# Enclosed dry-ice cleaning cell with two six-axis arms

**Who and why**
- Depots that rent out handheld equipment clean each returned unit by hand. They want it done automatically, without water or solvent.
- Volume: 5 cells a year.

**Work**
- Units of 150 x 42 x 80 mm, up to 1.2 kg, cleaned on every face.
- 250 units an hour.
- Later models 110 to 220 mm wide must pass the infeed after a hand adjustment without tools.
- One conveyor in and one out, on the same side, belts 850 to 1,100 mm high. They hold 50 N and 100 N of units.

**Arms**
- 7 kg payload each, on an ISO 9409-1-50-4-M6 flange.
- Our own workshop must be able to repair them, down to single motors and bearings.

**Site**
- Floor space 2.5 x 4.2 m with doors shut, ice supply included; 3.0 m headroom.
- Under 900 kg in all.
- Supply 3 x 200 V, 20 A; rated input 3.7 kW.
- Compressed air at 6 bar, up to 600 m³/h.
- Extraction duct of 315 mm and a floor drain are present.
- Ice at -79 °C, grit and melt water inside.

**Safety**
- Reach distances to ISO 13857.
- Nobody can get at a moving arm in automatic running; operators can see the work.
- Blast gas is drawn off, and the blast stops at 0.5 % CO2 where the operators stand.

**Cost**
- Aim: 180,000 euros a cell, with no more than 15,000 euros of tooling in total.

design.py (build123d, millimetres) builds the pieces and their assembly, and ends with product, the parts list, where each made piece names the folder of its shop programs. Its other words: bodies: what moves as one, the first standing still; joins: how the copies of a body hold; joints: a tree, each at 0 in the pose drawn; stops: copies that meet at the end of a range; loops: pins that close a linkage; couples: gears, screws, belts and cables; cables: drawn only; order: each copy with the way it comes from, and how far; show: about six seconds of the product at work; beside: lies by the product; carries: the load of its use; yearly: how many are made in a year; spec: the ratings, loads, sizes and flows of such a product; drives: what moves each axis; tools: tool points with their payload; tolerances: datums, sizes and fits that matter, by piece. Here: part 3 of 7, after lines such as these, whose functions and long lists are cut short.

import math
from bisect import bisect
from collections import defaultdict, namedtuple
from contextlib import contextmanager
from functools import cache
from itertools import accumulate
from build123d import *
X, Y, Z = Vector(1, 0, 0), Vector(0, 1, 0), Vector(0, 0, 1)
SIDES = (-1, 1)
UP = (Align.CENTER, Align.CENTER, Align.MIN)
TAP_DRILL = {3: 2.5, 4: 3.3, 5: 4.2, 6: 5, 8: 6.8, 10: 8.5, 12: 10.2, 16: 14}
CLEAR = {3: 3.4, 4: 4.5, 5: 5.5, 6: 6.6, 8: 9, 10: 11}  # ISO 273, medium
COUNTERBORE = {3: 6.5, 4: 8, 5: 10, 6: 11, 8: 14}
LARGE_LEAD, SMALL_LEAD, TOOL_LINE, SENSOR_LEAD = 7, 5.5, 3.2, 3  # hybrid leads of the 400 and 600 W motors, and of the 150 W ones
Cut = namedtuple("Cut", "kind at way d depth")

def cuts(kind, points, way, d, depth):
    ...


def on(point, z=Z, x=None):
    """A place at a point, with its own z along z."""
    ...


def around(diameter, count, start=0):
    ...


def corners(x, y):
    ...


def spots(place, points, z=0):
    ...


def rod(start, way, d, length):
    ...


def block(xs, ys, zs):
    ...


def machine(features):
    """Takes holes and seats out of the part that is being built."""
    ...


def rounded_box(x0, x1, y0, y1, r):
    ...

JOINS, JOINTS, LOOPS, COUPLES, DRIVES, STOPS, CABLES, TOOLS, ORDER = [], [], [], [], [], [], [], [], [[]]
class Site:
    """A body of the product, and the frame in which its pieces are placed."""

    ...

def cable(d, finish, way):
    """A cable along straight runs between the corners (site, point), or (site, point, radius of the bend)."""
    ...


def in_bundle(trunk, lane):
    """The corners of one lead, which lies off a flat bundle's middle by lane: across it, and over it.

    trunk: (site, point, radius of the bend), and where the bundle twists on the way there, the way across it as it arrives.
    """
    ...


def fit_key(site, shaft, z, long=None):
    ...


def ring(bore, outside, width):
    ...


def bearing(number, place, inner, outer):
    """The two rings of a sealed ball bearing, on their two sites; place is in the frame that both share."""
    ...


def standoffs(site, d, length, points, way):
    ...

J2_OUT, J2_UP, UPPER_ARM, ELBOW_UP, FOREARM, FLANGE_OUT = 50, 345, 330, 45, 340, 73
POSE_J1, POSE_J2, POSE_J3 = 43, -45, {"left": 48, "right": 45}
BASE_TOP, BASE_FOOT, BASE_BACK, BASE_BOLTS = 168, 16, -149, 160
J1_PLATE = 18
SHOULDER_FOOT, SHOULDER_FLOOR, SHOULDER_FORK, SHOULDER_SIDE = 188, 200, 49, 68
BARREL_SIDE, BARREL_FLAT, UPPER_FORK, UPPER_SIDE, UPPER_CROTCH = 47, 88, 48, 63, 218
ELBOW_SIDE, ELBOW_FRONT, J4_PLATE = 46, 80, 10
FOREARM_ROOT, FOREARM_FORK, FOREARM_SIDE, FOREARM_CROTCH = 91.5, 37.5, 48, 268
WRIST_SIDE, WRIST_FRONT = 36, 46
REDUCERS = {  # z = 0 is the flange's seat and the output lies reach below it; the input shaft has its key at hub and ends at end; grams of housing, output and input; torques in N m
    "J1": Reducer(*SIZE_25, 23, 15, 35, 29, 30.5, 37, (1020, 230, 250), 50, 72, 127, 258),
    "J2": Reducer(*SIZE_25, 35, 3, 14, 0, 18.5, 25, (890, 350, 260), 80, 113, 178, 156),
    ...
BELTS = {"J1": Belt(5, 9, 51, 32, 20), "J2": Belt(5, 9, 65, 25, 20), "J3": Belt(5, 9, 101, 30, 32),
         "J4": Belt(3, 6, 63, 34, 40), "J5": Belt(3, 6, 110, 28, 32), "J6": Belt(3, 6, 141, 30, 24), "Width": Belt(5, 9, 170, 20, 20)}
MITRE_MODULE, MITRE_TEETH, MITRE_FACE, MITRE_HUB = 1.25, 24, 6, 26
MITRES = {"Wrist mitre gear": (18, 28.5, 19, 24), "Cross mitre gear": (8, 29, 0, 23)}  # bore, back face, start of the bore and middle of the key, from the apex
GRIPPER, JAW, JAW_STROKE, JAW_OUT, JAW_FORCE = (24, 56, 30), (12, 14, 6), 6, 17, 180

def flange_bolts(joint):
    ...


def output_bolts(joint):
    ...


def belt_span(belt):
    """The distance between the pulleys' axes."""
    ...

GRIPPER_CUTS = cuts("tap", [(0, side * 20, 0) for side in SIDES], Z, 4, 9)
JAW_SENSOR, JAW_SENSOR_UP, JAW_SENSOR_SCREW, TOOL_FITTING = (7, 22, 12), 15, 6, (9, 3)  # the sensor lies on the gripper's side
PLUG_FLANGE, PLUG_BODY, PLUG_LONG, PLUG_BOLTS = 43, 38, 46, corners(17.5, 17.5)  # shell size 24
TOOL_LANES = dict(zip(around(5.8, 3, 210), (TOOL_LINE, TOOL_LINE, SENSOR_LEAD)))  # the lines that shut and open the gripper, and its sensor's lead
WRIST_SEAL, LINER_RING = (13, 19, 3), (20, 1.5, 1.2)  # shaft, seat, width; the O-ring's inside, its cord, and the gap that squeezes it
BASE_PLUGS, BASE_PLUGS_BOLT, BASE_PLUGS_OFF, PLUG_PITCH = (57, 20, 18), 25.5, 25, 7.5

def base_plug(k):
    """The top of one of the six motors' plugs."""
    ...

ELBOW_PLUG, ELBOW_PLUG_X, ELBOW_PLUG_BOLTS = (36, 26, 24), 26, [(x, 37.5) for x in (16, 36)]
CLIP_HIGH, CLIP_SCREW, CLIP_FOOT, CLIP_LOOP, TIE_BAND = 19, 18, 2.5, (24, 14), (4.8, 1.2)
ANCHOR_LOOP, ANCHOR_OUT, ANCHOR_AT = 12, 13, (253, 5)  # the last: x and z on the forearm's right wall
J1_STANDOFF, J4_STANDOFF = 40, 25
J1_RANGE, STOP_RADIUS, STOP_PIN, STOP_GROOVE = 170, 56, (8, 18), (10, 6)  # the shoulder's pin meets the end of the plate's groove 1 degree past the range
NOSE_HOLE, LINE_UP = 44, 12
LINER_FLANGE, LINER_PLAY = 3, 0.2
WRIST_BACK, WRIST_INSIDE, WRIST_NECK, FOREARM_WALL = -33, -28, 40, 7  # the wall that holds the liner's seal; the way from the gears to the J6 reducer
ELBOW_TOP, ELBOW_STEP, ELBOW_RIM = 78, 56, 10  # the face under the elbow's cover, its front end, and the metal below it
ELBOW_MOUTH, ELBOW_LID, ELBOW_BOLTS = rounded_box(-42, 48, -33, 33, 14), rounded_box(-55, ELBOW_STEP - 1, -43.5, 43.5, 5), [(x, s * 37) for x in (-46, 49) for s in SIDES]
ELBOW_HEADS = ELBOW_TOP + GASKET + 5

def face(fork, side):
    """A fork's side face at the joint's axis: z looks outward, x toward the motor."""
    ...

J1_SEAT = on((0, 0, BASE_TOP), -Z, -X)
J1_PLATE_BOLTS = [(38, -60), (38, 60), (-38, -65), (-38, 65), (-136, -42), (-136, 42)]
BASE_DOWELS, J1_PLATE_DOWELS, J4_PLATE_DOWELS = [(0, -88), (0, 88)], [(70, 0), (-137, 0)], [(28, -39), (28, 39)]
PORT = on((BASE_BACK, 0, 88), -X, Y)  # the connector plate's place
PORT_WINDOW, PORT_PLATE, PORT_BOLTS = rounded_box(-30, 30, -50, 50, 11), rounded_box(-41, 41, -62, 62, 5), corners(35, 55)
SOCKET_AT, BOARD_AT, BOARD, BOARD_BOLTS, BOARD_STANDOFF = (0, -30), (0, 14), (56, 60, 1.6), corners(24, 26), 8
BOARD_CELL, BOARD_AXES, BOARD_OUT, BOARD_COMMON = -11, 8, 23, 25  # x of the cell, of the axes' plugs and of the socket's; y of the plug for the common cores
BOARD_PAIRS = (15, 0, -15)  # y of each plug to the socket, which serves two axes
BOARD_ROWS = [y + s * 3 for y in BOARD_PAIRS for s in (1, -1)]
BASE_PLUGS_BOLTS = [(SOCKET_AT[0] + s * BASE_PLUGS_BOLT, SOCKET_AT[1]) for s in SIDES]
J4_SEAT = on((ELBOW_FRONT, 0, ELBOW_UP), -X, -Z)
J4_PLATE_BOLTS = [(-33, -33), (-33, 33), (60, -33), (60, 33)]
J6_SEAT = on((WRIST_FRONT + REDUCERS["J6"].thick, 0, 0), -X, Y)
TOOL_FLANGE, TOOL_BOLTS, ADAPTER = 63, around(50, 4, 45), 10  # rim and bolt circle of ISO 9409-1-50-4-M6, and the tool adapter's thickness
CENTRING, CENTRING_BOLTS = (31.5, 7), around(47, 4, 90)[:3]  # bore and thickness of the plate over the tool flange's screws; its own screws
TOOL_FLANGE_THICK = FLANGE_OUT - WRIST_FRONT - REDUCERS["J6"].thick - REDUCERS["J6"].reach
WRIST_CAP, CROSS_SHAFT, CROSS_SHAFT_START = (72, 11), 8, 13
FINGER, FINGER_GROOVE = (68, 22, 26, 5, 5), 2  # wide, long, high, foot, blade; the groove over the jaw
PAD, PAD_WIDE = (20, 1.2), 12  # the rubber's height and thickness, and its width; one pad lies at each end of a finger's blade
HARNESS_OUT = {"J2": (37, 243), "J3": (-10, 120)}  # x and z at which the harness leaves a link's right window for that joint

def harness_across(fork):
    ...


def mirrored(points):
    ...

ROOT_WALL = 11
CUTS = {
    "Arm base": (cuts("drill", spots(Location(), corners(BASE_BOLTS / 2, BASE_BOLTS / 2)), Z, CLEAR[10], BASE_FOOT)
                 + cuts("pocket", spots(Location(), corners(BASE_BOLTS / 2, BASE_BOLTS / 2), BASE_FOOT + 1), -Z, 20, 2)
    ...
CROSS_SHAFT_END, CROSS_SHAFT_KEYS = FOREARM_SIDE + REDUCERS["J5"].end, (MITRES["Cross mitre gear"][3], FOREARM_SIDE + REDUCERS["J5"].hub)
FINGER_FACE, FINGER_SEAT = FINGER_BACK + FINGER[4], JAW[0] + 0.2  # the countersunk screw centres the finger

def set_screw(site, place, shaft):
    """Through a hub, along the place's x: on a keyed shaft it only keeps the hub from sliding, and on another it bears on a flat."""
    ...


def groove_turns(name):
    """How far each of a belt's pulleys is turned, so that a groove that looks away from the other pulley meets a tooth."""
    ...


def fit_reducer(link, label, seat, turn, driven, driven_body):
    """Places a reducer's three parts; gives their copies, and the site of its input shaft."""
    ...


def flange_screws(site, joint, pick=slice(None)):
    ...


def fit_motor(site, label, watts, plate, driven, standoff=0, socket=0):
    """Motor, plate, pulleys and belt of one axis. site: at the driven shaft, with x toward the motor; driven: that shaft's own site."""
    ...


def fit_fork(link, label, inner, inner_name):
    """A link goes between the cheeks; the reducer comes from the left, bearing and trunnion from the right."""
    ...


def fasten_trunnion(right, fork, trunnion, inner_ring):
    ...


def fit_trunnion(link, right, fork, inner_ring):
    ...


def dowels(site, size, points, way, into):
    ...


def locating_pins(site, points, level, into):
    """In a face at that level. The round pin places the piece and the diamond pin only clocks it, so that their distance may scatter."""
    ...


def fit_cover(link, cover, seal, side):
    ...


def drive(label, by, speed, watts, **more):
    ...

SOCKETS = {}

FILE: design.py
def build_arm(base, hand, j1):
    """One arm on its site, from the base out; gives the site of its plug."""
    j2, j3 = POSE_J2, POSE_J3[hand]
    j5 = 90 - j2 - j3
    J = {k: f"{hand} J{k}" for k in range(1, 7)}
    shoulder = base.joint(J[1], Rot(0, 0, j1), range=[-J1_RANGE - j1, J1_RANGE - j1])
    upper = shoulder.joint(J[2], Pos(J2_OUT, 0, J2_UP) * Rot(0, j2, 0), Y, range=[-80 - j2, 135 - j2])
    # as far as J2 lets it; this is its range against the upper arm
    elbow = upper.joint(J[3], Pos(0, 0, UPPER_ARM) * Rot(0, j3, 0), Y, range=[-190 - j3, 66 - j3])
    forearm = elbow.joint(J[4], Pos(0, 0, ELBOW_UP), X, range=[-190, 190])
    wrist = forearm.joint(J[5], Pos(FOREARM, 0, 0) * Rot(0, j5, 0), Y, range=[-120 - j5, 120 - j5])
    flange = wrist.joint(J[6], Pos(FLANGE_OUT - TOOL_FLANGE_THICK, 0, 0) * on((0, 0, 0), X), -X, range=[-360, 360])

    casting = base.put("Arm base")
    base.screws(10, 30, spots(Location(), corners(BASE_BOLTS / 2, BASE_BOLTS / 2), BASE_FOOT - 1))
    locating_pins(base, J1_PLATE_DOWELS, BASE_TOP, casting)
    seat = base.at(J1_SEAT)
    with base.bench(Z, 190):
        seat.put("J1 drive plate")
        parts, wave = fit_reducer(base, J[1], J1_SEAT, groove_turns("J1")[0], Rot(0, 0, j1) * J1_SEAT, shoulder.body)
        seat.step(parts, Z, 50)
        flange_screws(seat, "J1")
        drive(J[1], fit_motor(seat, J[1], 400, "Base motor plate", wave, J1_STANDOFF), 450, 400)
    base.screws(6, 22, spots(Location(), J1_PLATE_BOLTS, BASE_TOP + J1_PLATE - 6.5))
    port = base.at(PORT)
    with port.bench():
        port.put("Connector plate")
        port.put("Arm socket", Pos(*SOCKET_AT, 3))
        port.screws(3, 6, spots(Pos(SOCKET_AT), PLUG_BOLTS, 6))
        standoffs(port, 3, BOARD_STANDOFF, spots(Pos(BOARD_AT), BOARD_BOLTS), -Z)
        port.put("Encoder board", Pos(*BOARD_AT, -BOARD_STANDOFF) * Rot(0, 180, 0), -Z)
        port.screws(3, 6, spots(Pos(BOARD_AT), BOARD_BOLTS, -BOARD_STANDOFF - BOARD[2]), -Z)
        standoffs(port, 3, BASE_PLUGS_OFF, spots(Location(), BASE_PLUGS_BOLTS), -Z)
        plugs = port.at(Pos(*SOCKET_AT, -BASE_PLUGS_OFF) * Rot(0, 180, 0))
        plugs.put("Base plugs")
        port.screws(3, 8, spots(Location(), BASE_PLUGS_BOLTS, -BASE_PLUGS_OFF - 3), -Z)
    port.screws(4, 10, spots(Location(), PORT_BOLTS, 3))

    shoulder.put("J1 liner", Pos(0, 0, BASE_TOP + REDUCERS["J1"].reach), travel=80)
    with shoulder.bench(Z, 80):
        casting = shoulder.put("Shoulder")
        dowels(shoulder, "{}x{}".format(*STOP_PIN), [(STOP_RADIUS, 0, SHOULDER_FLOOR - 1)], -Z, casting)
    shoulder.screws(5, 18, spots(Location(), output_bolts("J1"), SHOULDER_FLOOR))
    JOINS.append([shoulder.put("Shoulder hatch", travel=130), casting, "glue"])  # bedded in a sealant that is cut to get at the screws

    wave, right, support = fit_fork(shoulder, J[2], upper, upper.put("Upper arm", travel=150))
    fit_trunnion(shoulder, right, "J2", support)
    drive(J[2], fit_motor(shoulder.at(face("J2", 1)), J[2], 600, "Side motor plate", wave), 380, 600)

    casting = elbow.put("Elbow", way=Z, travel=150)
    wave, right, support = fit_fork(upper, J[3], elbow, casting)
    fit_trunnion(upper, right, "J3", support)
    drive(J[3], fit_motor(upper.at(face("J3", 1)), J[3], 400, "Side motor plate", wave), 520, 400)

    seat = elbow.at(J4_SEAT)
    dowels(seat, "4x10", spots(Location(), J4_PLATE_DOWELS, 6), -Z, casting)
    with elbow.bench(X, 130):
        seat.put("J4 drive plate")
        parts, wave = fit_reducer(elbow, J[4], J4_SEAT, groove_turns("J4")[0], J4_SEAT * Rot(0, 0, 90), forearm.body)
        seat.step(parts, Z, 40)
        flange_screws(seat, "J4")
        drive(J[4], fit_motor(seat, J[4], 150, "Small motor plate", wave, J4_STANDOFF), 550, 150)
    seat.screws(5, 14, spots(Location(), J4_PLATE_BOLTS, 5.5 - J4_PLATE), -Z)
    forearm.put("J4 liner", on((ELBOW_FRONT + REDUCERS["J4"].reach, 0, 0), X), X, 50)
    casting = forearm.put("Forearm", way=X, travel=60)
    forearm.at(on((FOREARM_ROOT + ROOT_WALL, 0, 0), X)).screws(3, 14, spots(Location(), output_bolts("J4")))
    anchor = forearm.at(on((ANCHOR_AT[0], FOREARM_WALL - FOREARM_SIDE, ANCHOR_AT[1]), Y))
    ORDER[-1].append({"put": [anchor.copy("Harness anchor")], "path": [tuple(forearm.way(v)) for v in (Y * 31, X * 150)]})
    anchor.screws(4, 12, [(0, 0, -FOREARM_WALL)], -Z)
    JOINS.append([forearm.put("Line grommet", on((FOREARM_CROTCH, 0, 0), X, Z), X, 130), casting, "snap"])

    with wrist.bench(X, 110):
        casting = wrist.put("Wrist")
        JOINS.append([wrist.put("Wrist seal", on((WRIST_BACK, 0, 0), X), -X, 20), casting, "press"])
    wave, right, support = fit_fork(forearm, J[5], wrist, casting)
    drive(J[5], fit_motor(forearm.at(face("J5", 1)), J[5], 150, "Small motor plate", wave, socket=270), 550, 150)
    cross = Site(right.frame, wrist.body).joint(f"{hand} cross shaft")
    turn, apex = groove_turns("J6")[0], Pos(0, 0, -FOREARM_SIDE)
    with right.bench(Z, 60):
        housing = right.put("J5 trunnion")
        inner = bearing(688, apex * Pos(0, 0, MITRES["Cross mitre gear"][1]), cross, right)
        right.step(inner, -Z, 20)
        shaft = cross.put("Cross shaft", apex * turn, Z, 70)
        outer = bearing(688, Location(), cross, right)
        right.step(outer, Z, 30)
        JOINS.extend(join for rings in (inner, outer) for join in ([rings[0], shaft, "press"], [rings[1], housing, "press"]))
        fit_key(cross.at(apex * turn), CROSS_SHAFT, CROSS_SHAFT_KEYS[0])
        pinion = cross.put("Cross mitre gear", apex * turn, -Z, 30)
        set_screw(cross, apex * turn * Pos(0, 0, CROSS_SHAFT_KEYS[0]), CROSS_SHAFT)
    fasten_trunnion(right, "J5", housing, support)
    drive(J[6], fit_motor(right, J[6], 150, "Small motor plate", cross), 1000, 150, **{"with": J[5]})

    tooth = Plane(wrist.frame.inverse() * right.frame * turn).x_dir  # of the cross gear; its mate has a gap there
    mesh = Rot(0, 0, 180 + 180 / MITRE_TEETH + math.degrees(math.atan2(tooth.Z, tooth.X)))
    seat, r = wrist.at(J6_SEAT), REDUCERS["J6"]
    with wrist.bench(X, 60):
        parts, wave = fit_reducer(wrist, J[6], J6_SEAT, mesh, J6_SEAT, flange.body)
        seat.step(parts)
        hub = Pos(0, 0, WRIST_FRONT + r.thick) * mesh * Rot(180, 0, 0)
        fit_key(wave.at(mesh), r.shaft, r.hub)
        gear = wave.put("Wrist mitre gear", hub, Z, 25)
        set_screw(wave, hub * Pos(0, 0, MITRES["Wrist mitre gear"][3]), r.shaft)
    COUPLES.append({"follows": cross.body, "drive": wave.body, "ratio": 1, "between": [pinion, gear]})
    cap = seat.at(Rot(180, 0, 0))
    cap.put("Wrist cap", travel=25)
    cap.screws(3, 20, spots(Location(), flange_bolts("J6"), WRIST_CAP[1] - 3.5))
    # The mitre gears' room takes 30 cm3 of lithium EP grease. The liner's seal and O-ring, the sealed bearings and the reducers' seals keep it in, and the blast out.
    flange.put("Wrist liner", travel=115)
    flange.put("Liner ring", Pos(0, 0, LINER_FLANGE - LINER_RING[2] / 2), travel=15)
    with flange.bench(Z, 20):  # the dowel is pressed in here, so that the J6 reducer's bearing doesn't take the force
        plate = flange.put("Tool flange")
        dowels(flange, "6x20", [(25, 0, 1)], Z, plate)
    flange.screws(3, 8, spots(Location(), output_bolts("J6"), TOOL_FLANGE_THICK - 3.5))

    plate = flange.put("Centring plate", Pos(0, 0, TOOL_FLANGE_THICK))
    tool = flange.at(Pos(0, 0, TOOL_FLANGE_THICK + CENTRING[1]))
    tool.screws(4, 12, spots(Location(), CENTRING_BOLTS), head="Countersunk")
    grip = tool.at(Pos(0, 0, ADAPTER + GRIPPER[2]))
    jaws = [grip.at(Rot(0, 0, turn)).joint(f"{hand} jaw {k}", Pos(0, JAW_OUT, 0), -Y, "slide", range=[0, JAW_STROKE]) for k, turn in ((1, 0), (2, 180))]
    with tool.bench(Z, 30):
        parts = [tool.copy("Gripper body", Pos(0, 0, ADAPTER)), *(jaw.copy("Gripper jaw") for jaw in jaws)]
        tool.step(parts)
        sensor = tool.at(Pos(-GRIPPER[0] / 2, 0, ADAPTER + JAW_SENSOR_UP))
        sensor.put("Jaw sensor", way=-X, travel=20)
        sensor.screws(3, 12, [(-JAW_SENSOR[0], JAW_SENSOR_SCREW, 0)], -X)
        tool.put("Tool adapter", way=-Z)
        tool.screws(4, 12, [c.at + Z * 4.5 for c in GRIPPER_CUTS], -Z)
    tool.screws(6, 10, spots(Location(), TOOL_BOLTS, ADAPTER - 6.5), clear=60)
    # The fingers take work 40 to 51 thick; other work gets other fingers. On their rubber (friction 0.5) they hold 180 N, against 40 N of jet and 12 N of weight.
    # Their pads stand far apart, so that the jet can't twist the work between them.
    for jaw, copy in zip(jaws, parts[1:]):
        finger = jaw.at(Pos(0, 0, JAW[2]) * Rot(0, 0, 180))
        blade = finger.put("Finger")
        finger.screws(4, 12, [(0, 0, FINGER[3])], head="Countersunk")
        pads = [on((s * (FINGER[0] - PAD_WIDE) / 2, FINGER_FACE, FINGER[2] - PAD[0] / 2), Y) for s in SIDES]
        JOINS.extend([pad, blade, "glue"] for pad in finger.put_all("Finger pad", pads, Y, 15))
        DRIVES.append({"joint": jaw.body, "by": [parts[0], copy], "rated": JAW_FORCE, "peak": JAW_FORCE, "speed": 60})
    TOOLS.append({"on": plate, "at": tuple(tool.point((0, 0, 0))), "payload_kg": 7})

    for side, word in ((1, "Left"), (-1, "Right")):
        fit_cover(shoulder, f"{word} shoulder cover", "Shoulder gasket", side)
        fit_cover(upper, "Upper arm cover", "Upper arm gasket", side)
        fit_cover(forearm, f"{word} forearm cover", f"{word} forearm gasket", side)
    elbow.put("Elbow plug", travel=70)
    elbow.screws(3, 6, spots(Location(), ELBOW_PLUG_BOLTS, ELBOW_TOP + 1.5), head="Button")
    elbow.put("Elbow gasket", Pos(0, 0, ELBOW_TOP))
    elbow.put("Elbow cover")
    elbow.screws(3, 12, spots(Location(), ELBOW_BOLTS, ELBOW_HEADS))

    # Each motor has one lead, rated for 360 degrees of twist a metre: 3 phases and earth, 2 brake cores and 5 for the encoder. The leads are threaded with only their
    # crimp contacts on. In the base the phases and earths go to the plugs over the socket, and the thin cores to the board; what passes J4 has a plug in the elbow.
    # Unplugged there, the harness lets the J1 and J4 belts off. Two clips, the elbow's plug and an anchor hold it, and a slack loop before and after that plug takes
    # the twist: 128 degrees each way of J3 over 360 mm, and 190 of J4 over 540.
    (x2, z2), (x3, z3), y2, y3 = *HARNESS_OUT.values(), -SHOULDER_SIDE - CLIP_HIGH, -UPPER_SIDE - CLIP_HIGH
    rear, front = (ELBOW_PLUG_X + s * ELBOW_PLUG[0] / 2 for s in SIDES)
    trunk = [(plugs, (0, *base_plug(0)[1:]), 0, X), (base, (-112, -8, 64), 28), (base, (-101, 46, 52), 26), (base, (-12, 47, 45), 30), (base, (0, 0, 62), 30),
             (shoulder, (0, 0, 210), 30, Y), (shoulder, (x2, 0, z2), 30), (shoulder, (x2, y2, z2), 24, harness_across("J2")), (shoulder, (J2_OUT, y2, J2_UP), 24),
             (upper, (0, 2, 0), 24, X), (upper, (x3, -14, z3 - 14), 24), (upper, (x3, y3, z3), 24), (upper, (0, y3, UPPER_ARM), 20, harness_across("J3")),
             (elbow, (0, -30, 0), 20, X), (elbow, (40, -30, 59), 20), (elbow, (-54, -30, 59), 20), (elbow, (-54, 16, ELBOW_UP), 20), (elbow, (-6, 0, ELBOW_UP), 20),
             (elbow, (rear, 0, ELBOW_UP), 0, Y)]
    onward = [(elbow, (front, 0, ELBOW_UP), 0, Y), (forearm, (122, 0, 0), 20, Y),
              *((forearm, (x, y, 30), 20) for x, y in ((144, -13), (235, -13), (235, 29), (112, 29), (112, -28), (ANCHOR_AT[0], -28))),
              (anchor, (0, 0, ANCHOR_OUT), 0, X)]
    core = around(SMALL_LEAD + 0.1, 2, 45)
    leads = {  # size, lane, corners shared with the bundle, corners of its own, and how far it stands off its socket
        J[2]: (LARGE_LEAD, (0, 8), 7, [(shoulder, (x2 - 3, -90, z2 + 3))], 23), J[3]: (LARGE_LEAD, (8, 0), 11, [(upper, (x3 + 6, -72, z3 - 3))], 23),
        J[4]: (SMALL_LEAD, (-8, 0), 13, [(elbow, (-8, -33, z)) for z in (2, -37)], 26), J[5]: (SMALL_LEAD, core[0], 19, [(forearm, (256, -28, -36))], 19),
        J[6]: (SMALL_LEAD, core[1], 19, [(forearm, (250, -28, -28)), (forearm, (215, 0, -28)), (forearm, (130, 20, -36))], 22)}
    for (label, (d, lane, shared, own, out)), k in zip(leads.items(), (3, 4, 0, 2, 1)):
        way, end = [(plugs, base_plug(k))] + in_bundle(trunk, lane)[1:shared], own + [(SOCKETS[label], (0, 0, out)), (SOCKETS[label], (0, 0, 0))]
        for part in (way, in_bundle(onward, lane)[:-1] + end) if shared == len(trunk) else (way + end,):
            cable(d, "orange rubber", part)
    cable(LARGE_LEAD, "orange rubber", [(plugs, base_plug(5)), (SOCKETS[J[1]], (0, 0, 25)), (SOCKETS[J[1]], (0, 0, 0))])
    # The tool lines are sealed and held in the forearm's grommet. Their bow between the cheeks is long enough for both ends of J5's range.
    to_gripper = [(forearm, (250, 0, LINE_UP), 10, Y), (forearm, (285, 0, LINE_UP), 13, Y), (forearm, (289, -31, 32), 13), (forearm, (305, 10, 64), 13),
                  (wrist, (-54, 0, 0), 13), (wrist, (0, 0, 0), 0), (tool, (0, 0, 1), 0, Y)]
    lead_x = -JAW_SENSOR[0] / 2 - 0.5
    to_sensor = [(sensor, (lead_x, 0, -JAW_SENSOR_UP - 0.5)), (sensor, (lead_x, 0, -JAW_SENSOR[2] / 2))]
    for lane, (tool_lane, d) in zip([*around(7, 2, 315), (1.2, -5.3)], TOOL_LANES.items()):
        finish, end = ("blue plastic", [(tool, (-tool_lane[1], tool_lane[0], ADAPTER - TOOL_FITTING[1]))]) if d == TOOL_LINE else ("black rubber", to_sensor)
        cable(d, finish, in_bundle(trunk, lane))
        cable(d, finish, in_bundle(onward, lane)[:-2] + [(forearm, (244, -27 + tool_lane[0], 30 + tool_lane[1]))] + in_bundle(to_gripper, tool_lane) + end)
    inlet, board = port.at(Pos(*SOCKET_AT, -6)), port.at(Pos(*BOARD_AT, -BOARD_STANDOFF - BOARD[2] - 6) * Rot(0, 180, 0))
    cable(12, "grey plastic", [(inlet, (0, -2, 0)), (plugs, (0, -2, 0))])  # the socket's tails: phases, earth, sensor and air
    for k, (x, y) in enumerate([(BOARD_OUT, y) for y in BOARD_PAIRS] + [(BOARD_AXES - 3, BOARD_COMMON)]):  # and its thin cores
        cable(2.4, "grey plastic", [(inlet, (3 * k - 9, 10, 0)), (inlet, (3 * k - 9, 11, -18)), (board, (x, y, 9)), (board, (x, y, 0))])
    for k, y in enumerate(BOARD_ROWS):  # each lead's thin cores, from where its jacket ends
        x, top, deep = base_plug(k)
        cable(2.4, "grey plastic", [(plugs, (x, top, deep - 3)), (plugs, (x, top + 8, deep - 3)), (board, (BOARD_AXES, y, 13)), (board, (BOARD_AXES, y, 0))])
    return port.at(Pos(*SOCKET_AT, 3 + PLUG_LONG))


# ---------------------------------------------------------------- the cell: sizes

WIDTH, DEPTH, UNDER, DECK, ROOF, HOOP_TOP = 1860, 1860, 135, 840, 2060, 2435
HOOP_BEND = 160  # four times the profile
BIG, MID, SMALL = 80, 40, 30  # profiles with 8 mm slots
SLOT, LIP, SLOT_DEPTH = 8.2, 2.1, {BIG: 10, MID: 10, SMALL: 8}
LEG_X, POST_X, FRONT_Y, BACK_Y = (WIDTH - BIG) / 2, (WIDTH - MID) / 2, MID / 2, DEPTH - MID / 2
INSIDE_LEGS, INSIDE_POSTS = WIDTH / 2 - BIG, WIDTH / 2 - MID
TOP_Z, LOW_Z, ROOF_Z, RAIL_Z, REAR_RAIL_Z = DECK - BIG / 2, UNDER + BIG / 2, ROOF - MID / 2, 1125, 1495
MID_POST_Y, REAR_POST_X, ROOF_BEAMS_Y, SHORT_POSTS_X = 840, 525, (700, 1320), (-485, -26, 430)
ARM_X, ARM_Y, ARM_BEAMS_Y, ARM_PLATE = 585, 930, (840, 1080), (270, 320, 20)  # beams and plate
FLOOR_BEAMS_Y, BEARERS_X = (560, ARM_BEAMS_Y[1]), (-330, 0, 330)  # under the controllers, and under the deck
BACKPLATE_X, BACKPLATE_Y, BACKPLATE_RAIL_Z = 445, 1580, DECK - 1.5 * MID  # within reach of the service panel
DOOR_BAYS = {"Front": (MID, MID_POST_Y - MID / 2), "Rear": (MID_POST_Y + MID / 2, DEPTH - MID)}  # a door between each two side posts
DOOR_GAP, DOOR_LAP, LOCK_ROOM, LOCK_Z = 4, 7, 44, 1530  # the lock lies between the jamb and the door's stile; the level of its tongue
DOOR_Z, HINGES_Z, PULL_Z, PULL_BOLT = (DECK + MID, ROOF - MID - DOOR_GAP), (1045, 1360, 1675), 1300, 35
HINGE_HIGH, HINGE_LEAF, HINGE_OUT, HINGE_BOLT = 50, 5, 7, 13
ARM_BEAM_Z, ARM_PLATE_Y = DECK - BIG, sum(ARM_BEAMS_Y) / 2
ARM_Z = ARM_BEAM_Z + BIG / 2 + ARM_PLATE[2]
PANE, PANEL, SIDE_SHEET, DECK_SHEET, PANE_GAP, HOLDER_FACE = 3, 1.5, 1.2, 3, 1, 11
DECK_TOP = DECK + DECK_SHEET
FOOT_PLATE, CASTOR_X, CASTOR_BOLTS = (72, 15), 790, corners(33, 20)
HOOD_WIDTH, HOOD_OUT, HOOD_IN, HOOD_LEGS, HOOD_BOLTS, HOOD_STAY_Y, HOOD_STAY = 397, 485, 35, (105, 220), 140, -420, (6, 80)  # stay: thickness, and from hole to hole
HOOD_Z, HOOD_Y = RAIL_Z - SMALL / 2, (HOOD_IN - HOOD_OUT) / 2
NOZZLE_X, NOZZLE_Y, NOZZLE_TIP, LANCE, HANGER = 425, 1360, 1440, (20, 3, 480), 240
REST_X, REST_Y, REST_PLATE, REST_POST, REST_BOLTS, REST_DISC = 650, 260, (140, 10), (20, 140), corners(55, 55), (180, 12)
SENSOR_POSTS = [(650, 140), (785, 375)]
TRAY, TRAY_Y, TRAY_GRIP, TRAY_MAT = (1100, 500, 60), 1515, (100, 26), 25  # the foam mat keeps the ice's cold off the deck
DRIP_ROOF, DRIP_ROOF_Z = (800, 190), 750  # over the switchgear; it drains at its ends, beyond the outermost unit
# Extraction: the fan gives 750 Pa shut off and 1750 m3/h free. A loaded filter (150 Pa at 1.2 m/s), deflector and duct (85 Pa) leave 1200 m3/h, against 520 of air and gas.
FAN, FAN_Z, FILTER, FILTER_BOX = (315, 400, 260), 1200, (592, 490, 96), (610, 510, 200)  # the fan's duct, body and length
INTAKE, DEFLECTOR, DEFLECTOR_OUT, DEFLECTOR_BOLTS = (560, 460), (620, 520), 45, corners(292, 242)
WORK = (150, 42, 80)  # the part that lane, fingers and cycle are set for: across the lane, thick, high

INFEED_X, OUTFEED_X, STAND_HALF, STAND_OUT = -258, 208, 185, 1130
STAND_FRONT, STAND_MID, STAND_FOOT, SHELF_Z, STAND_Z, GUARD_Z, GUARD_END = SMALL / 2 - STAND_OUT, -535, 24, 485, 840, 960, -345
STAND_INSIDE, SHELF_PITCH, TAIL_LEG_Y = STAND_HALF - SMALL / 2, 515, -60  # tail legs
BELT_Z, BELT_THICK, DRIVE_Y = 965, 1.5, 480

WIDE_BELT, ROLLER, JOURNAL, ROLLER_Y, BED_THICK, END_PLATE = 300, (40, 312), 12, -1107, 5, 15
ROLLER_Z, OUTFEED_HALF, SPLICE_Y = BELT_Z - BELT_THICK - ROLLER[0] / 2, 157, -440
RAIL_SHORT, END_BOLTS = 27, (42, 67)  # from a roller's axis
V_GUIDE, V_GROOVE, TAKE_UP, JACK_DROP = (6, 4), (8, 5), 36, 9.5  # the rib under the belt's middle, and its way in rollers and bed
BED_Y, BED_BOLTS_Y, BED_BARS_Y = (ROLLER_Y + DRIVE_Y) / 2, (-690, 0, 690), (-500, 0, 500)  # the last two from the bed's middle
GUIDE_STATIONS, BRACKETS_Y, DECK_BRACKET_Y = (-905, -350, 250), (-975, -490), 120
GUIDE, GUIDE_Y, GUIDE_INSIDE, ROD, ROD_Z, POST_OUT, STOP_Z = (18, 25), (-1020, 400), 160, 8, 988, 38, 990

NARROW_BELT, TRACK, WHEEL, IDLER_Y, RAIL_PLATE, SLIDE_BAR, LANE_GUIDE = 12, 63, 32, -1075, 6, (16, 25), (8, 945, 990)
WHEEL_Z, RAIL_INSIDE, CHEEK = BELT_Z - BELT_THICK - WHEEL / 2, TRACK + SLIDE_BAR[0] / 2, 8
SHAFT, SHAFT_Z, LEAD_SCREW, LEAD, SCREW_END, SCREW_Z = 12, 912, 16, 4, 10, 905
SCREWS_Y = (-305, -305 + belt_span(BELTS["Width"]))
SHAFTS_Y = (-1040, SCREWS_Y[0] - 40, SCREWS_Y[1] + 40)
GATE_Y, STOPPER_ROD, STOPPER_STROKE, STOPPER_BOLT = 352, 10, 15, 13  # the gate holds the first piece, and the clamp the second while the gate is down
CLAMP_Y = GATE_Y - STOPPER_ROD / 2 - 1.5 * WORK[1]
SHAFT_HALF, RAIL_BOLTS_Y, STRIP, STRIP_Y = STAND_INSIDE - CHEEK, (-1020, -660, -300, 60, CLAMP_Y, 420), (52, 4), (-1090, 475)
WIDEN, NARROW = 45, TRACK - SLIDE_BAR[0] / 2 - STRIP[0] / 2
STRIP_UNDER, CRANK_OUT, CRANK_THROW = BELT_Z - 1 - STRIP[1], 310, 55
STRIP_POST_Y, PICK_STOP = STRIP_Y[1] - 30, (20, 25)
TRACK_WIDE, TRACK_LIP = NARROW_BELT + 0.6, 1  # the belt's way between the wheels' flanges, and in the slide bar's top

WASHER, WIDE_WASHER = (6.4, 17, 3), (5.3, 15, 1)  # DIN 7349, ISO 7093
HOOD_STANDOFFS = (45, 20)  # from the outfeed's rails to the hood's long leg and to its stay
HOOD_X = {-1: INFEED_X + STAND_HALF + SMALL / 2 + PANE - HOOD_WIDTH / 2, 1: OUTFEED_X - OUTFEED_HALF - WASHER[2] - HOOD_STANDOFFS[0] - PANE + HOOD_WIDTH / 2}
HOOD_HELD_Z = {-1: GUARD_Z, 1: ROLLER_Z}
# A clear trough under the infeed and a baffle round the outfeed close the hoods to tunnels: no slot beside their mouths is wider than 20, and the arms stay
# 850 behind the mouths, as ISO 13857 asks
TROUGH_Z, TROUGH_Y, TROUGH_TOPS, TROUGH_BOLTS_Y = 855, (STAND_MID + SMALL / 2 + 2, -2), (990, 880), (-480, -60)
BAFFLE_TOP, BAFFLE_GAP, BAFFLE_BOLTS_Z, FILLER = HOOD_Z - HOOD_LEGS[0], 6, (870, 980), (8, 24)
# A lip in each hood leaves its mouth so high over the belts; the infeed's comes down beside the widest lane, to just over the cheeks
MOUTH, LIP_SIDE, LIP_LOW = 100, RAIL_INSIDE + RAIL_PLATE + LANE_GUIDE[0] + WIDEN + 2, 935

# ---------------------------------------------------------------- the cell: profiles

Member = namedtuple("Member", "name copy place size length")
BARS, CELL = {}, Site()
CUTS = defaultdict(list, CUTS)


def profile_section(size):
    """The outline, its voids and the centres of its cores."""
    pitch = min(size, MID)
    cells = [0] if size == pitch else [-pitch / 2, pitch / 2]
    floor, half, edge = pitch / 2 - SLOT_DEPTH[size], (8.4 if size == SMALL else 11), size / 2
    slot = [(SLOT / 2, 0), (SLOT / 2, LIP), (half, LIP), (half, pitch / 2 - half - 1.4), (floor - 1.4, SLOT_DEPTH[size])]
    side = [(1.2 - edge, -edge), *((c + way * u, v - edge) for c in cells for way in SIDES for u, v in slot[::-way]), (edge - 1.2, -edge)]
    quarters = lambda points: [[(x, y), (-y, x), (-x, -y), (y, -x)][k] for k in range(4) for x, y in points]
    voids = []
    if size > SMALL:
        corner = quarters([(edge - 6.6, edge - 6.6), (edge - 2.4, edge - 6.6), (edge - 2.4, edge - 2.4), (edge - 6.6, edge - 2.4)])
        voids = [corner[k:k + 4] for k in range(0, 16, 4)]
    if size == BIG:  # ribs join the cores on both sides of each screw's way
        for void in ([(-13, -15.2), (-13, -24.8), (13, -24.8), (13, -15.2)],
                     [(-11.5, -27.3), (-6.8, -31.5), (-6.8, -37.5), (6.8, -37.5), (6.8, -31.5), (11.5, -27.3)]):
            four = quarters(void)
            voids += [four[k:k + len(void)] for k in range(0, len(four), len(void))]
        voids.append(quarters([(-12.7, -12.7)]))
    return quarters(side), voids, [(x, y) for x in cells for y in cells]


def core_thread(size):
    return 6 if size == SMALL else 8


@cache
def profile_face(size):
    edge, voids, cores = profile_section(size)
    return Face(Wire.make_polygon(edge), [Wire.make_polygon(v) for v in voids] + [Wire.make_circle(TAP_DRILL[core_thread(size)] / 2, Plane(c)) for c in cores])


def profile_bar(name):
    size, length = BARS[name]
    with BuildPart() as part:
        extrude(profile_face(size), amount=length, dir=Z)
        machine(CUTS[name])
    return part.part


def hoop(name):
    """Front post, top rail and rear post in one; the origin is the middle of the front post's foot."""
    span, high = DEPTH - MID, HOOP_TOP - DECK
    with BuildPart() as part:
        with BuildLine() as path:
            FilletPolyline((0, 0, 0), (0, 0, high), (0, span, high), (0, span, 0), radius=HOOP_BEND)
        sweep(profile_face(MID), path.wire())
        machine(CUTS[name])
    return part.part


def make_left_hoop():
    return hoop("Left hoop")


def make_right_hoop():
    return hoop("Right hoop")


def make_corner_leg():
    return profile_bar("Corner leg")


def make_side_sill():
    return profile_bar("Side sill")


def make_cross_sill():
    return profile_bar("Cross sill")


def make_cross_beam():
    return profile_bar("Cross beam")


def make_middle_leg():
    return profile_bar("Middle leg")


def make_left_side_beam():
    return profile_bar("Left side beam")


def make_right_side_beam():
    return profile_bar("Right side beam")


def make_front_beam():
    return profile_bar("Front beam")


def make_rear_beam():
    return profile_bar("Rear beam")


def make_deck_bearer():
    return profile_bar("Deck bearer")


def make_backplate_rail():
    return profile_bar("Backplate rail")


def make_door_stile():
    return profile_bar("Door stile")


def make_front_door_rail():
    return profile_bar("Front door rail")


def make_rear_door_rail():
    return profile_bar("Rear door rail")


def make_stand_leg():
    return profile_bar("Stand leg")


def make_left_infeed_leg():
    return profile_bar("Left infeed leg")


def make_shelf_rail():
    return profile_bar("Shelf rail")


def make_shelf_tail():
    return profile_bar("Shelf tail")


def make_tail_leg():
    return profile_bar("Tail leg")


def make_infeed_stand_rail():
    return profile_bar("Infeed stand rail")


def make_right_infeed_leg():
    return profile_bar("Right infeed leg")


def make_stand_cross_rail():
    return profile_bar("Stand cross rail")


def make_stand_tie():
    return profile_bar("Stand tie")


def make_guard_post():
    return profile_bar("Guard post")


def make_guard_prop():
    return profile_bar("Guard prop")


def make_guard_bar():
    return profile_bar("Guard bar")


def make_right_guard_rail():
    return profile_bar("Right guard rail")


def make_left_guard_rail():
    return profile_bar("Left guard rail")


def make_outfeed_stand_rail():
    return profile_bar("Outfeed stand rail")


def make_outfeed_rail():
    return profile_bar("Outfeed rail")


def make_bed_bar():
    return profile_bar("Bed bar")


def make_end_stop():
    return profile_bar("End stop")


def make_short_post():
    return profile_bar("Short post")


def make_front_rail():
    return profile_bar("Front rail")


def make_rear_rail():
    return profile_bar("Rear rail")


def make_centre_post():
    return profile_bar("Centre post")


def make_rear_post():
    return profile_bar("Rear post")


def make_front_roof_beam():
    return profile_bar("Front roof beam")


def make_rear_roof_beam():
    return profile_bar("Rear roof beam")


def make_side_post():
    return profile_bar("Side post")


def make_left_roof_beam():
    return profile_bar("Left roof beam")


def make_right_roof_beam():
    return profile_bar("Right roof beam")


def make_roof_tie():
    return profile_bar("Roof tie")


def make_nozzle_beam():
    return profile_bar("Nozzle beam")


def make_nozzle_hanger():
    return profile_bar("Nozzle hanger")


def bar(name, size, start, end, way=Z, travel=100):
    run = Vector(end) - Vector(start)
    BARS[name] = size, run.length
    place = on(start, run)
    return Member(name, CELL.put(name, place, way, travel), place, size, run.length)


def drill_for(member, kind, at, way, d, depth):
    """Notes a hole, given in the cell's frame, on a member's piece."""
    own = Site(member.place.inverse())
    cut = Cut(kind, *(Vector([round(v, 3) for v in p]) for p in (own.point(at), own.way(way))), d, depth)
    if cut not in CUTS[member.name]:
        CUTS[member.name].append(cut)


def member_end(member, end):
    site = Site(member.place)
    return site.point(Z * member.length * end), site.way(Z if end else -Z)


def bolt(through, into, end, offsets=((0, 0, 0),)):
    """Screws through one profile into the cores at an end (0 or 1) of another; their heads lie on the floor of the far slot."""
    (middle, out), d, grip = member_end(into, end), core_thread(into.size), through.size - SLOT_DEPTH[through.size]
    length = {(22, 6): 35, (30, 6): 45, (30, 8): 50, (70, 6): 90, (70, 8): 90}[grip, d]
    points = [middle + Vector(o) for o in offsets]
    for p in points:
        drill_for(through, "drill", p + out * through.size, -out, COUNTERBORE[d], 3)
        drill_for(through, "drill", p + out * grip, -out, CLEAR[d], grip)
        drill_for(into, "tap", p, -out, d, 24)
    CELL.screws(d, length, [p + out * grip for p in points], out)


def slot_nuts(points, way, along, clear=24):
    """Hammer nuts under the lips of a slot; the points lie on the profile's face."""
    for p in points:
        nut = CELL.copy("Hammer nut", on(Vector(p) - Vector(way) * LIP, way, along))
        CELL.step([nut], way, clear, turn={"at": tuple(Vector(p)), "axis": tuple(Vector(way)), "angle": 90})


@contextmanager
def bolted(points, way, along, thick, head="Button", clear=24, washers=False):
    """What is put inside this block is screwed to a profile's slot: each screw goes through its nut, and stops short of the slot's floor."""
    slot_nuts(points, way, along, clear)
    yield
    if washers:
        CELL.put_all("Washer", [on(Vector(p) + Vector(way) * thick, way) for p in points], way, 20)
        thick += WASHER[2]
    length = next(n for n in (8, 10, 12, 14, 16, 20, 22, 25, 30, 35, 40, 45) if n >= thick + 6)
    CELL.screws(6, length, [Vector(p) + Vector(way) * thick for p in points], way, head, clear - 6)


GUSSET, GUSSET_WALL, GUSSET_HOLE = (35, 28), 4.5, 20


def gusset(corner, a, b):
    """In the corner between two profiles, which run from it along a and along b."""
    corner = Vector(corner)
    with bolted([corner + a * GUSSET_HOLE], b, a, GUSSET_WALL, "Cap", 40), bolted([corner + b * GUSSET_HOLE], a, b, GUSSET_WALL, "Cap", 40):
        CELL.put("Gusset", on(corner, b, a), a + b, 25)


def end_cap(member, end):
    at, out = member_end(member, end)
    JOINS.append([CELL.put(f"End cap {member.size}", on(at, out), out, 20), member.copy, "press"])  # the ribbed pegs are drawn plain


def make_washer():
    return ring(*WASHER)


def make_wide_washer():
    return ring(*WIDE_WASHER)


def on_plastic(site, d, length, points, way):
    """Button screws on washers that spread their force."""
    name, thick = ("Washer", WASHER[2]) if d == 6 else ("Wide washer", WIDE_WASHER[2])
    site.put_all(name, [on(p, way) for p in points], way, 20)
    site.screws(d, length, [Vector(p) + way * thick for p in points], way, "Button")


def make_hammer_nut():
    with BuildPart() as nut:
        with BuildSketch(Plane.YZ):
            Polygon((-8, 0), (-8, -2.4), (-6.2, -4.2), (6.2, -4.2), (8, -2.4), (8, 0), align=None)
        extrude(amount=3.9, both=True)
        with BuildSketch() as plan:
            Rectangle(7.8, 16)
            fillet([v for v in plan.vertices() if v.X * v.Y > 0], 3.5)
        extrude(amount=-4.2, mode=Mode.INTERSECT)
        Cylinder(3.9, 1.6, align=UP)
        Hole(3)
    return nut.part


def make_gusset():
    leg, wide = GUSSET
    with BuildPart() as bracket:
        with BuildSketch(Plane.XZ):
            Polygon((0, 0), (leg, 0), (leg, GUSSET_WALL), (GUSSET_WALL, leg), (0, leg), align=None)
        extrude(amount=wide / 2, both=True)
        add(block((GUSSET_WALL, leg), (3 - wide / 2, wide / 2 - 3), (GUSSET_WALL, leg)), mode=Mode.SUBTRACT)
        machine(cuts("drill", [(GUSSET_HOLE, 0, 0)], Z, CLEAR[6], GUSSET_WALL) + cuts("drill", [(0, 0, GUSSET_HOLE)], X, CLEAR[6], GUSSET_WALL))
    return bracket.part


def make_end_cap(size):
    with BuildPart() as cap:
        with BuildSketch():
            RectangleRounded(size, size, 2)
        extrude(amount=3)
        add([rod((x, y, 0), -Z, TAP_DRILL[core_thread(size)] + 0.06, 7) for x, y in profile_section(size)[2]])
    return cap.part


HOLDERS = {  # outline of the face that the pane lies on, foot along the slot, foot screw, pane screw
    "Corner holder": ([(0, 0), (44, 0), (44, 3), (3, 44), (0, 44)], (0, 44), 30, (17, 17)),
    "Edge holder": ([(-30, 0), (30, 0), (30, 3), (7, 22), (-7, 22), (-30, 3)], (-30, 30), 16, (0, 14)),
}


def holder_thread(name):
    x, z = HOLDERS[name][3]
    return cuts("tap", [(x, -HOLDER_FACE, z)], Y, 5, 5)


def holder(name):
    """z = 0 lies on the profile, x runs along its slot, and the pane lies toward -y."""
    shape, foot, screw_at, _ = HOLDERS[name]
    with BuildPart() as part:
        with BuildSketch(Plane.XZ.offset(HOLDER_FACE)):
            Polygon(*shape, align=None)
        extrude(amount=-5)
        add(block(foot, (-HOLDER_FACE, 9), (0, 3)))
        if name == "Corner holder":  # either foot takes the screw
            add(block((0, 3), (-HOLDER_FACE, 9), foot))
            machine(cuts("drill", [(0, 0, screw_at)], X, CLEAR[6], 3))
        machine(cuts("drill", [(screw_at, 0, 0)], Z, CLEAR[6], 3) + holder_thread(name))
    return part.part


def make_corner_holder():
    return holder("Corner holder")


def make_edge_holder():
    return holder("Edge holder")


# ---------------------------------------------------------------- the cell: sheet and plate

Flat = namedtuple("Flat", "thick plan holes openings", defaults=((), ()))  # holes: (x, y, diameter)
GLAND, GLAND_HOLE, SMALL_HOLE = 40, 40.2, 5.5


def rounded(points, r):
    """A polygon, anticlockwise, as the circles in its corners."""
    out = []
    for a, b, c in zip(points[-1:] + points, points, points[1:] + points[:1]):
        u, v = (Vector(a) - Vector(b)).normalized(), (Vector(c) - Vector(b)).normalized()
        centre = Vector(b) + (u + v).normalized() * (r / math.sin(math.radians(u.get_angle(v) / 2)))
        out.append((centre.X, centre.Y, r if v.cross(u).Z > 0 else -r))
    return out


def sheet(w, h, r=3):
    return rounded_box(-w / 2, w / 2, -h / 2, h / 2, r)


def holes(points, d=CLEAR[6]):
    return [(x, y, d) for x, y in points]


def holders_in(w, h, edges):
    """The holders of an opening, each with its place about the opening's middle; edges: the ways of the edges that have one too."""
    out = []
    for along, inward, long, deep in ((X, Z, w, h), (Z, -X, h, w), (-X, -Z, w, h), (-Z, X, h, w)):
        out.append(("Corner holder", on(-along * long / 2 - inward * deep / 2, inward, along)))
        out += [("Edge holder", on(-inward * deep / 2, inward, along))] * (along in edges or -along in edges)
    return out


def inset_pane(thick, w, h, edges):
    points = [(place * Pos(holder_thread(name)[0].at)).position for name, place in holders_in(w, h, edges)]
    return Flat(thick, sheet(w - 2 * PANE_GAP, h - 2 * PANE_GAP), holes([(p.X, p.Z) for p in points], 6))


OPENINGS = {  # from and to in x, from and to in z, thickness, edges with a holder
    "Upper pane": (SMALL / 2, INSIDE_POSTS, RAIL_Z + SMALL / 2, ROOF - MID, PANE, (X, Z)),
    "Left lower pane": (-INSIDE_POSTS, SHORT_POSTS_X[0] - SMALL / 2, DECK, RAIL_Z - SMALL / 2, PANE, ()),
    "Right lower pane": (SHORT_POSTS_X[2] + SMALL / 2, INSIDE_POSTS, DECK, RAIL_Z - SMALL / 2, PANE, ()),
    "Front panel": (BIG / 2, INSIDE_LEGS, UNDER + BIG, DECK - BIG, PANEL, ()),
    "Shelf": (-STAND_INSIDE, STAND_INSIDE, SMALL / 2, SHELF_PITCH - SMALL / 2, PANEL, (Z,)),
}
Device = namedtuple("Device", "sold_as size screw finish grams")  # size along its two fixing ears, across, and high
DEVICES = {
    "Arm controller": Device("six-axis robot controller with servo drives, overload protection, brake outputs and brake release, safe torque off and "
                             "safe work space limits and standstill output, 3 x 200 V 1.5 kVA", (369, 490, 173), 6, "light grey paint", 17000),
    "Isolator": Device("enclosed main switch, lockable, 3 poles, 200 V 32 A", (120, 90, 80), 6, "light grey plastic", 450),
    "Breaker": Device("earth-leakage circuit breaker, 3 poles, 200 V 20 A, 30 mA", (130, 75, 68), 4, "black plastic", 700),
    "Contactor": Device("contactor, 4 poles, 200 V 20 A, coil 24 V, mirror contacts", (78, 45, 85), 4, "grey plastic", 380),
    "Power supply": Device("enclosed power supply 24 V 200 W, 8.8 A, with fuse", (215, 115, 30), 4, "aluminium", 660),
    "Safety relay": Device("programmable safety relay 24 V, 32 inputs, 8 two-channel outputs, with manual reset", (100, 68, 112), 4, "yellow plastic", 420),
    "Sequencer": Device("programmable controller 24 V, 32 inputs, 32 outputs", (90, 220, 83), 4, "dark grey plastic", 1100),
    "Terminals": Device("terminal block, 40 poles with earth bar and fused ways of 2, 6 and 10 A, 250 V 20 A, finger-safe", (260, 50, 45), 4,
                        "grey plastic", 520),
    "Valve block": Device("manifold with filter, regulator, pressure switch, silencer and four 5/2 solenoid valves 24 V that stay as last switched",
                          (150, 90, 70), 4, "aluminium", 1500),
    "Dump valve": Device("two-channel safety exhaust valve 24 V, 1 inch, with silencer and a tapping ahead of it", (110, 70, 110), 6, "aluminium", 2200),
    "CO2 monitor": Device("CO2 monitor 24 V, 0 to 5 %, with alarm and two relay contacts", (80, 60, 30), 6, "light grey plastic", 160),
    "Reset button": Device("push button 24 V, 1 NO, in a case with fixing ears", (36, 24, 20), 6, "black plastic", 35),
    "Tower connector": Device("six-pole connector with a fixing foot", (30, 20, 14), 6, "white plastic", 12),
    "Photo sensor": Device("photoelectric sensor 24 V, diffuse, looking through its mounting face", (20, 12, 28), 3, "black plastic", 12),
}
EAR = 2
PANEL_ITEMS = [("Breaker", -300, 660), ("Contactor", -170, 660), ("Contactor", -80, 660), ("Power supply", 70, 610), ("Safety relay", 220, 660),
               ("Sequencer", 260, 480), ("Terminals", -40, 450), ("Valve block", -300, 420)]  # from the backplate's middle, and over the floor
CONTROLLER_AT, DECK_DUCT, ARM_DUCT, FLOOR_DUCT, REAR_DUCTS = (450, 500), (60, 620), (ARM_X, 1215), (150, 1730), [(-250, 480), (-620, 380)]
ARM_WELL, DECK_SEAL = (-100, 100, -100, 162), (15, 28)  # the deck's opening about an arm's axis; foam strip, free
WELL_DRAIN, FLOOR_DRAIN = (93, 100), (720, 990)  # the first from the arm's axis


def ears(name):
    d = DEVICES[name]
    return [(side * (d.size[0] / 2 + d.screw + 1), 0) for side in SIDES]


def half_deck(side):
    mine = lambda points: [(side * x, y) for x, y in points]
    rest = [(REST_X + x, REST_Y + y) for x, y in REST_BOLTS] + (DECK_BRACKET_BOLTS if side > 0 else [(-INFEED_X, STRIP_POST_Y)])
    sensors = [(x + s * SENSOR_BOLT, y) for x, y in SENSOR_POSTS for s in SIDES]
    cheeks = [] if side > 0 else [(INFEED_X + s * (STAND_INSIDE - CHEEK / 2), SHAFTS_Y[2] + 10) for s in SIDES]
    return Flat(DECK_SHEET, rounded_box(*sorted((side * 0.5, side * (INSIDE_POSTS - 2))), MID + 2, DEPTH - MID - 2, 3),
                holes(mine(DECK_BOLTS + DECK_SIDE_BOLTS + rest)) + holes(mine([ARM_DUCT, DECK_DUCT]), GLAND_HOLE)
                + holes(cheeks, CLEAR[5]) + holes(mine(sensors), CLEAR[4]),
                [[(side * ARM_X + x, ARM_Y + y, r) for x, y, r in rounded_box(*ARM_WELL, 12)]])


def door_stiles(bay):
    """Their middles: at the pull, and at the hinges."""
    near, far = DOOR_BAYS[bay]
    return [near + LOCK_ROOM + DOOR_GAP + SMALL / 2, far - DOOR_GAP - SMALL / 2]


def door_bolts(bay):
    """In the stiles, and in the rails."""
    (low, high), stiles = DOOR_Z, door_stiles(bay)
    return [(y, z) for y in stiles for z in (low + 60, (low + high) / 2, high - 60)], [(sum(stiles) / 2, z) for z in (low + SMALL / 2, high - SMALL / 2)]


def door_pane(bay):
    """It laps over the post and the beams, and is notched for the hinges."""
    (near, far), (low, high), notch = DOOR_BAYS[bay], (DECK - DOOR_LAP, ROOF - MID + DOOR_LAP), HINGE_HIGH / 2 + 2
    edge = [(far - DOOR_GAP - deep, z + side * notch) for z in HINGES_Z for side in SIDES for deep in (SMALL + 1, 0)[::side]]
    return Flat(PANE, rounded([(near - DOOR_LAP, low), (far - DOOR_GAP, low), *edge, (far - DOOR_GAP, high), (near - DOOR_LAP, high)], 2),
                holes(sum(door_bolts(bay), []) + [(door_stiles(bay)[0], PULL_Z + s * PULL_BOLT) for s in SIDES], 8))


def roof_bolts(name):
    """Along the sides, and across."""
    sides, beams = ROOF_BOLTS[name]
    return [(s * POST_X, y) for s in SIDES for y in sides], [(x, y) for x in PANE_BOLTS_X for y in beams]


def roof_pane(name, outer, way):
    """From its outer edge, which is notched for the hoops, to the nozzle beam's slot."""
    half = [(INSIDE_LEGS, outer + way * 2), (INSIDE_LEGS, outer + way * (MID + 1)), (WIDTH / 2 - 2, outer + way * (MID + 1)),
            (WIDTH / 2 - 2, ROOF_BEAMS_Y[1] - way * ROOF_SEAM / 2)]
    return Flat(PANE, rounded((half + mirrored(half[::-1]))[::way], 3),
                holes(sum(roof_bolts(name), []), 8) + holes([(s * NOZZLE_X, NOZZLE_Y) for s in SIDES if way < 0], 46))


def lug(y0, y1, low):
    """Points of a rail plate's lower edge, where it reaches down to the shafts."""
    return [(y0 - 25, WHEEL_Z - 17), (y0, low), (y1, low), (y1 + 25, WHEEL_Z - 17)]


DECK_BOLTS = [(x, y) for x in (120, 780) for y in (BIG - 20, DEPTH - BIG + 20)]
DECK_SIDE_BOLTS = [(LEG_X - MID / 2, y) for y in (300, 750, 1110, 1560)]
SENSOR_BOLT, BRACKET_BOLT = 16, 16
BRACKETS = {"Stand bracket": (STAND_HALF - OUTFEED_HALF, STAND_Z + SMALL / 2), "Deck bracket": (20, DECK_TOP)}  # from the outfeed's side to the screws; level
DECK_BRACKET_BOLTS = [(OUTFEED_X + i * (OUTFEED_HALF + BRACKETS["Deck bracket"][0]), DECK_BRACKET_Y + j * BRACKET_BOLT) for i in SIDES for j in SIDES]
FLOOR_HALF = DEPTH / 2 - 45
FLOOR_BOLTS = [(x, s * (DEPTH / 2 - BIG + 20)) for x in (120, 700) for s in SIDES]
PANE_BOLTS_X, ROOF_SEAM = (-700, -250, 250, 700), 7  # the washers on the nozzle beam hold both roof panes
REAR_PANE_BOLTS = ([(s * x, z) for s in SIDES for x, z in ((POST_X, REAR_RAIL_Z + 70), (POST_X, ROOF - 90), (REAR_POST_X, 1770))],
                   [(x, z) for x in PANE_BOLTS_X for z in (REAR_RAIL_Z, ROOF_Z)])  # in the posts, and across
BASE_PANEL_BOLTS = [(s * POST_X, z) for s in SIDES for z in (UNDER + 110, DECK - 110)]
REAR_PANEL_BOLTS = {side: [(side * max(x, MID / 2), z) for x, z in BASE_PANEL_BOLTS] for side in SIDES}
ROOF_BOLTS = {"Front roof pane": ((100, 450, 950, 1260), (FRONT_Y, ROOF_BEAMS_Y[0])), "Rear roof pane": ((1380, 1760), (BACK_Y,))}
BACKPLATE_BOLTS = [(x, BACKPLATE_RAIL_Z) for x in (-360, -120, 120, 360)]
ARM_PLATE_BOLTS = [(s * 125, y - ARM_PLATE_Y + k * 20) for s in SIDES for y in ARM_BEAMS_Y for k in SIDES]
BED_BOLTS = [(OUTFEED_HALF - SMALL / 2, y) for y in BED_BOLTS_Y], [(SMALL, y) for y in BED_BARS_Y]  # in the rail, and in the bars
BED_END, BED_HALF = DRIVE_Y - BED_Y - RAIL_SHORT + 3, OUTFEED_HALF + END_PLATE
BED_SIDE = [(BED_HALF, DRIVE_Y - BED_Y - 90), (OUTFEED_HALF - 1, DRIVE_Y - BED_Y - 90), (OUTFEED_HALF - 1, BED_END), (V_GROOVE[0] / 2, BED_END)]
CHEEK_BOLTS, LUG_BOLTS, STRIP_BOLT = [(STAND_MID, 885), (STAND_MID, 915)], [(STAND_FRONT, 901), (STAND_FRONT, 925)], 16
Gearmotor = namedtuple("Gearmotor", "sold_as square length shaft reach ears screw torque speed grams")
GEARMOTORS = {  # reach 0: a hollow shaft
    "Outfeed": Gearmotor("geared brushless DC motor 24 V 37 W with built-in speed control, 60 rpm, 3 N m, keyed hollow shaft 12", 56, 135, 12, 0, 36, 5, 3, 360, 1500),
    "Infeed": Gearmotor("geared brushless DC motor 24 V 15 W with built-in speed control to 0.2 %, 60 rpm, 1 N m", 36, 85, 8, 21, 24, 4, 1, 360, 430)}
HOLLOW_SHAFT, PLATE_TAIL = (20, 36), 83
END_PLATE_PLAN = [(0, 0, 23), (PLATE_TAIL - 3, -17, 3), (PLATE_TAIL - 3, 17, 3)]
EYE_Z, FULL_EYE = 978, (78, 41)  # on the lane guide, and on the stop plate from the roller's axis
EYES_Y = {"pick sensor": STRIP_Y[1] - PICK_STOP[0] - 3, "gate sensor": GATE_Y - STOPPER_ROD / 2 - 12}  # the first sees the work 3 before it meets the stop
PICK_STOP_Y, GUIDE_START, GUIDE_STEP = STRIP_Y[1] - PICK_STOP[0] / 2, RAIL_BOLTS_Y[0] - 40, (DRIVE_Y - 35, EYE_Z - 10)  # the lane guide goes on over the motor
GATE_BOLTS, CLAMP_BOLTS = [(0, GATE_Y + s * STOPPER_BOLT) for s in SIDES], [(CLAMP_Y + s * STOPPER_BOLT, EYE_Z) for s in SIDES]
CHEEK_LOW = TROUGH_Z + PANE


def lip_plan(s):
    """Across a hood's mouth, under its top; the infeed's passes between the stand's legs and inside the guard rail."""
    left, right = (HOOD_X[s] + k * (HOOD_WIDTH / 2 - PANE) for k in SIDES)
    top, mouth, step = HOOD_Z - PANE, BELT_Z + MOUTH, TROUGH_TOPS[0] + 5
    low = [(left, mouth), (right, mouth)]
    if s < 0:
        side = [(STAND_INSIDE - 2, step), (STAND_INSIDE - 2, LIP_LOW), (LIP_SIDE, LIP_LOW), (LIP_SIDE, mouth)]
        low = [(left, step), *((INFEED_X + x, z) for x, z in mirrored(side) + side[::-1]), (right, step)]
    return rounded(low + [(right, top), (left, top)], 5)


def baffle_plan():
    """Between the middle and the right short post; it follows the outfeed's return run, rails and guides."""
    rails, guides = OUTFEED_HALF + BAFFLE_GAP, GUIDE_INSIDE + GUIDE[0] + BAFFLE_GAP
    low, step = ROLLER_Z - ROLLER[0] / 2 - BELT_THICK - BAFFLE_GAP, ROLLER_Z + SMALL / 2 - BAFFLE_GAP
    side, left, right = [(guides, BAFFLE_TOP), (guides, step), (rails, step), (rails, low)], SHORT_POSTS_X[1] - SMALL / 2, SHORT_POSTS_X[2] + SMALL / 2
    return rounded([(left, DECK + 1), (right, DECK + 1), (right, BAFFLE_TOP), *((OUTFEED_X + x, z) for x, z in side + mirrored(side[::-1])), (left, BAFFLE_TOP)], 3)


FLATS = {
    "Hood stay": Flat(HOOD_STAY[0], rounded_box(-12, 12, -12, HOOD_STAY[1] + 12, 4), holes([(0, 0)])),
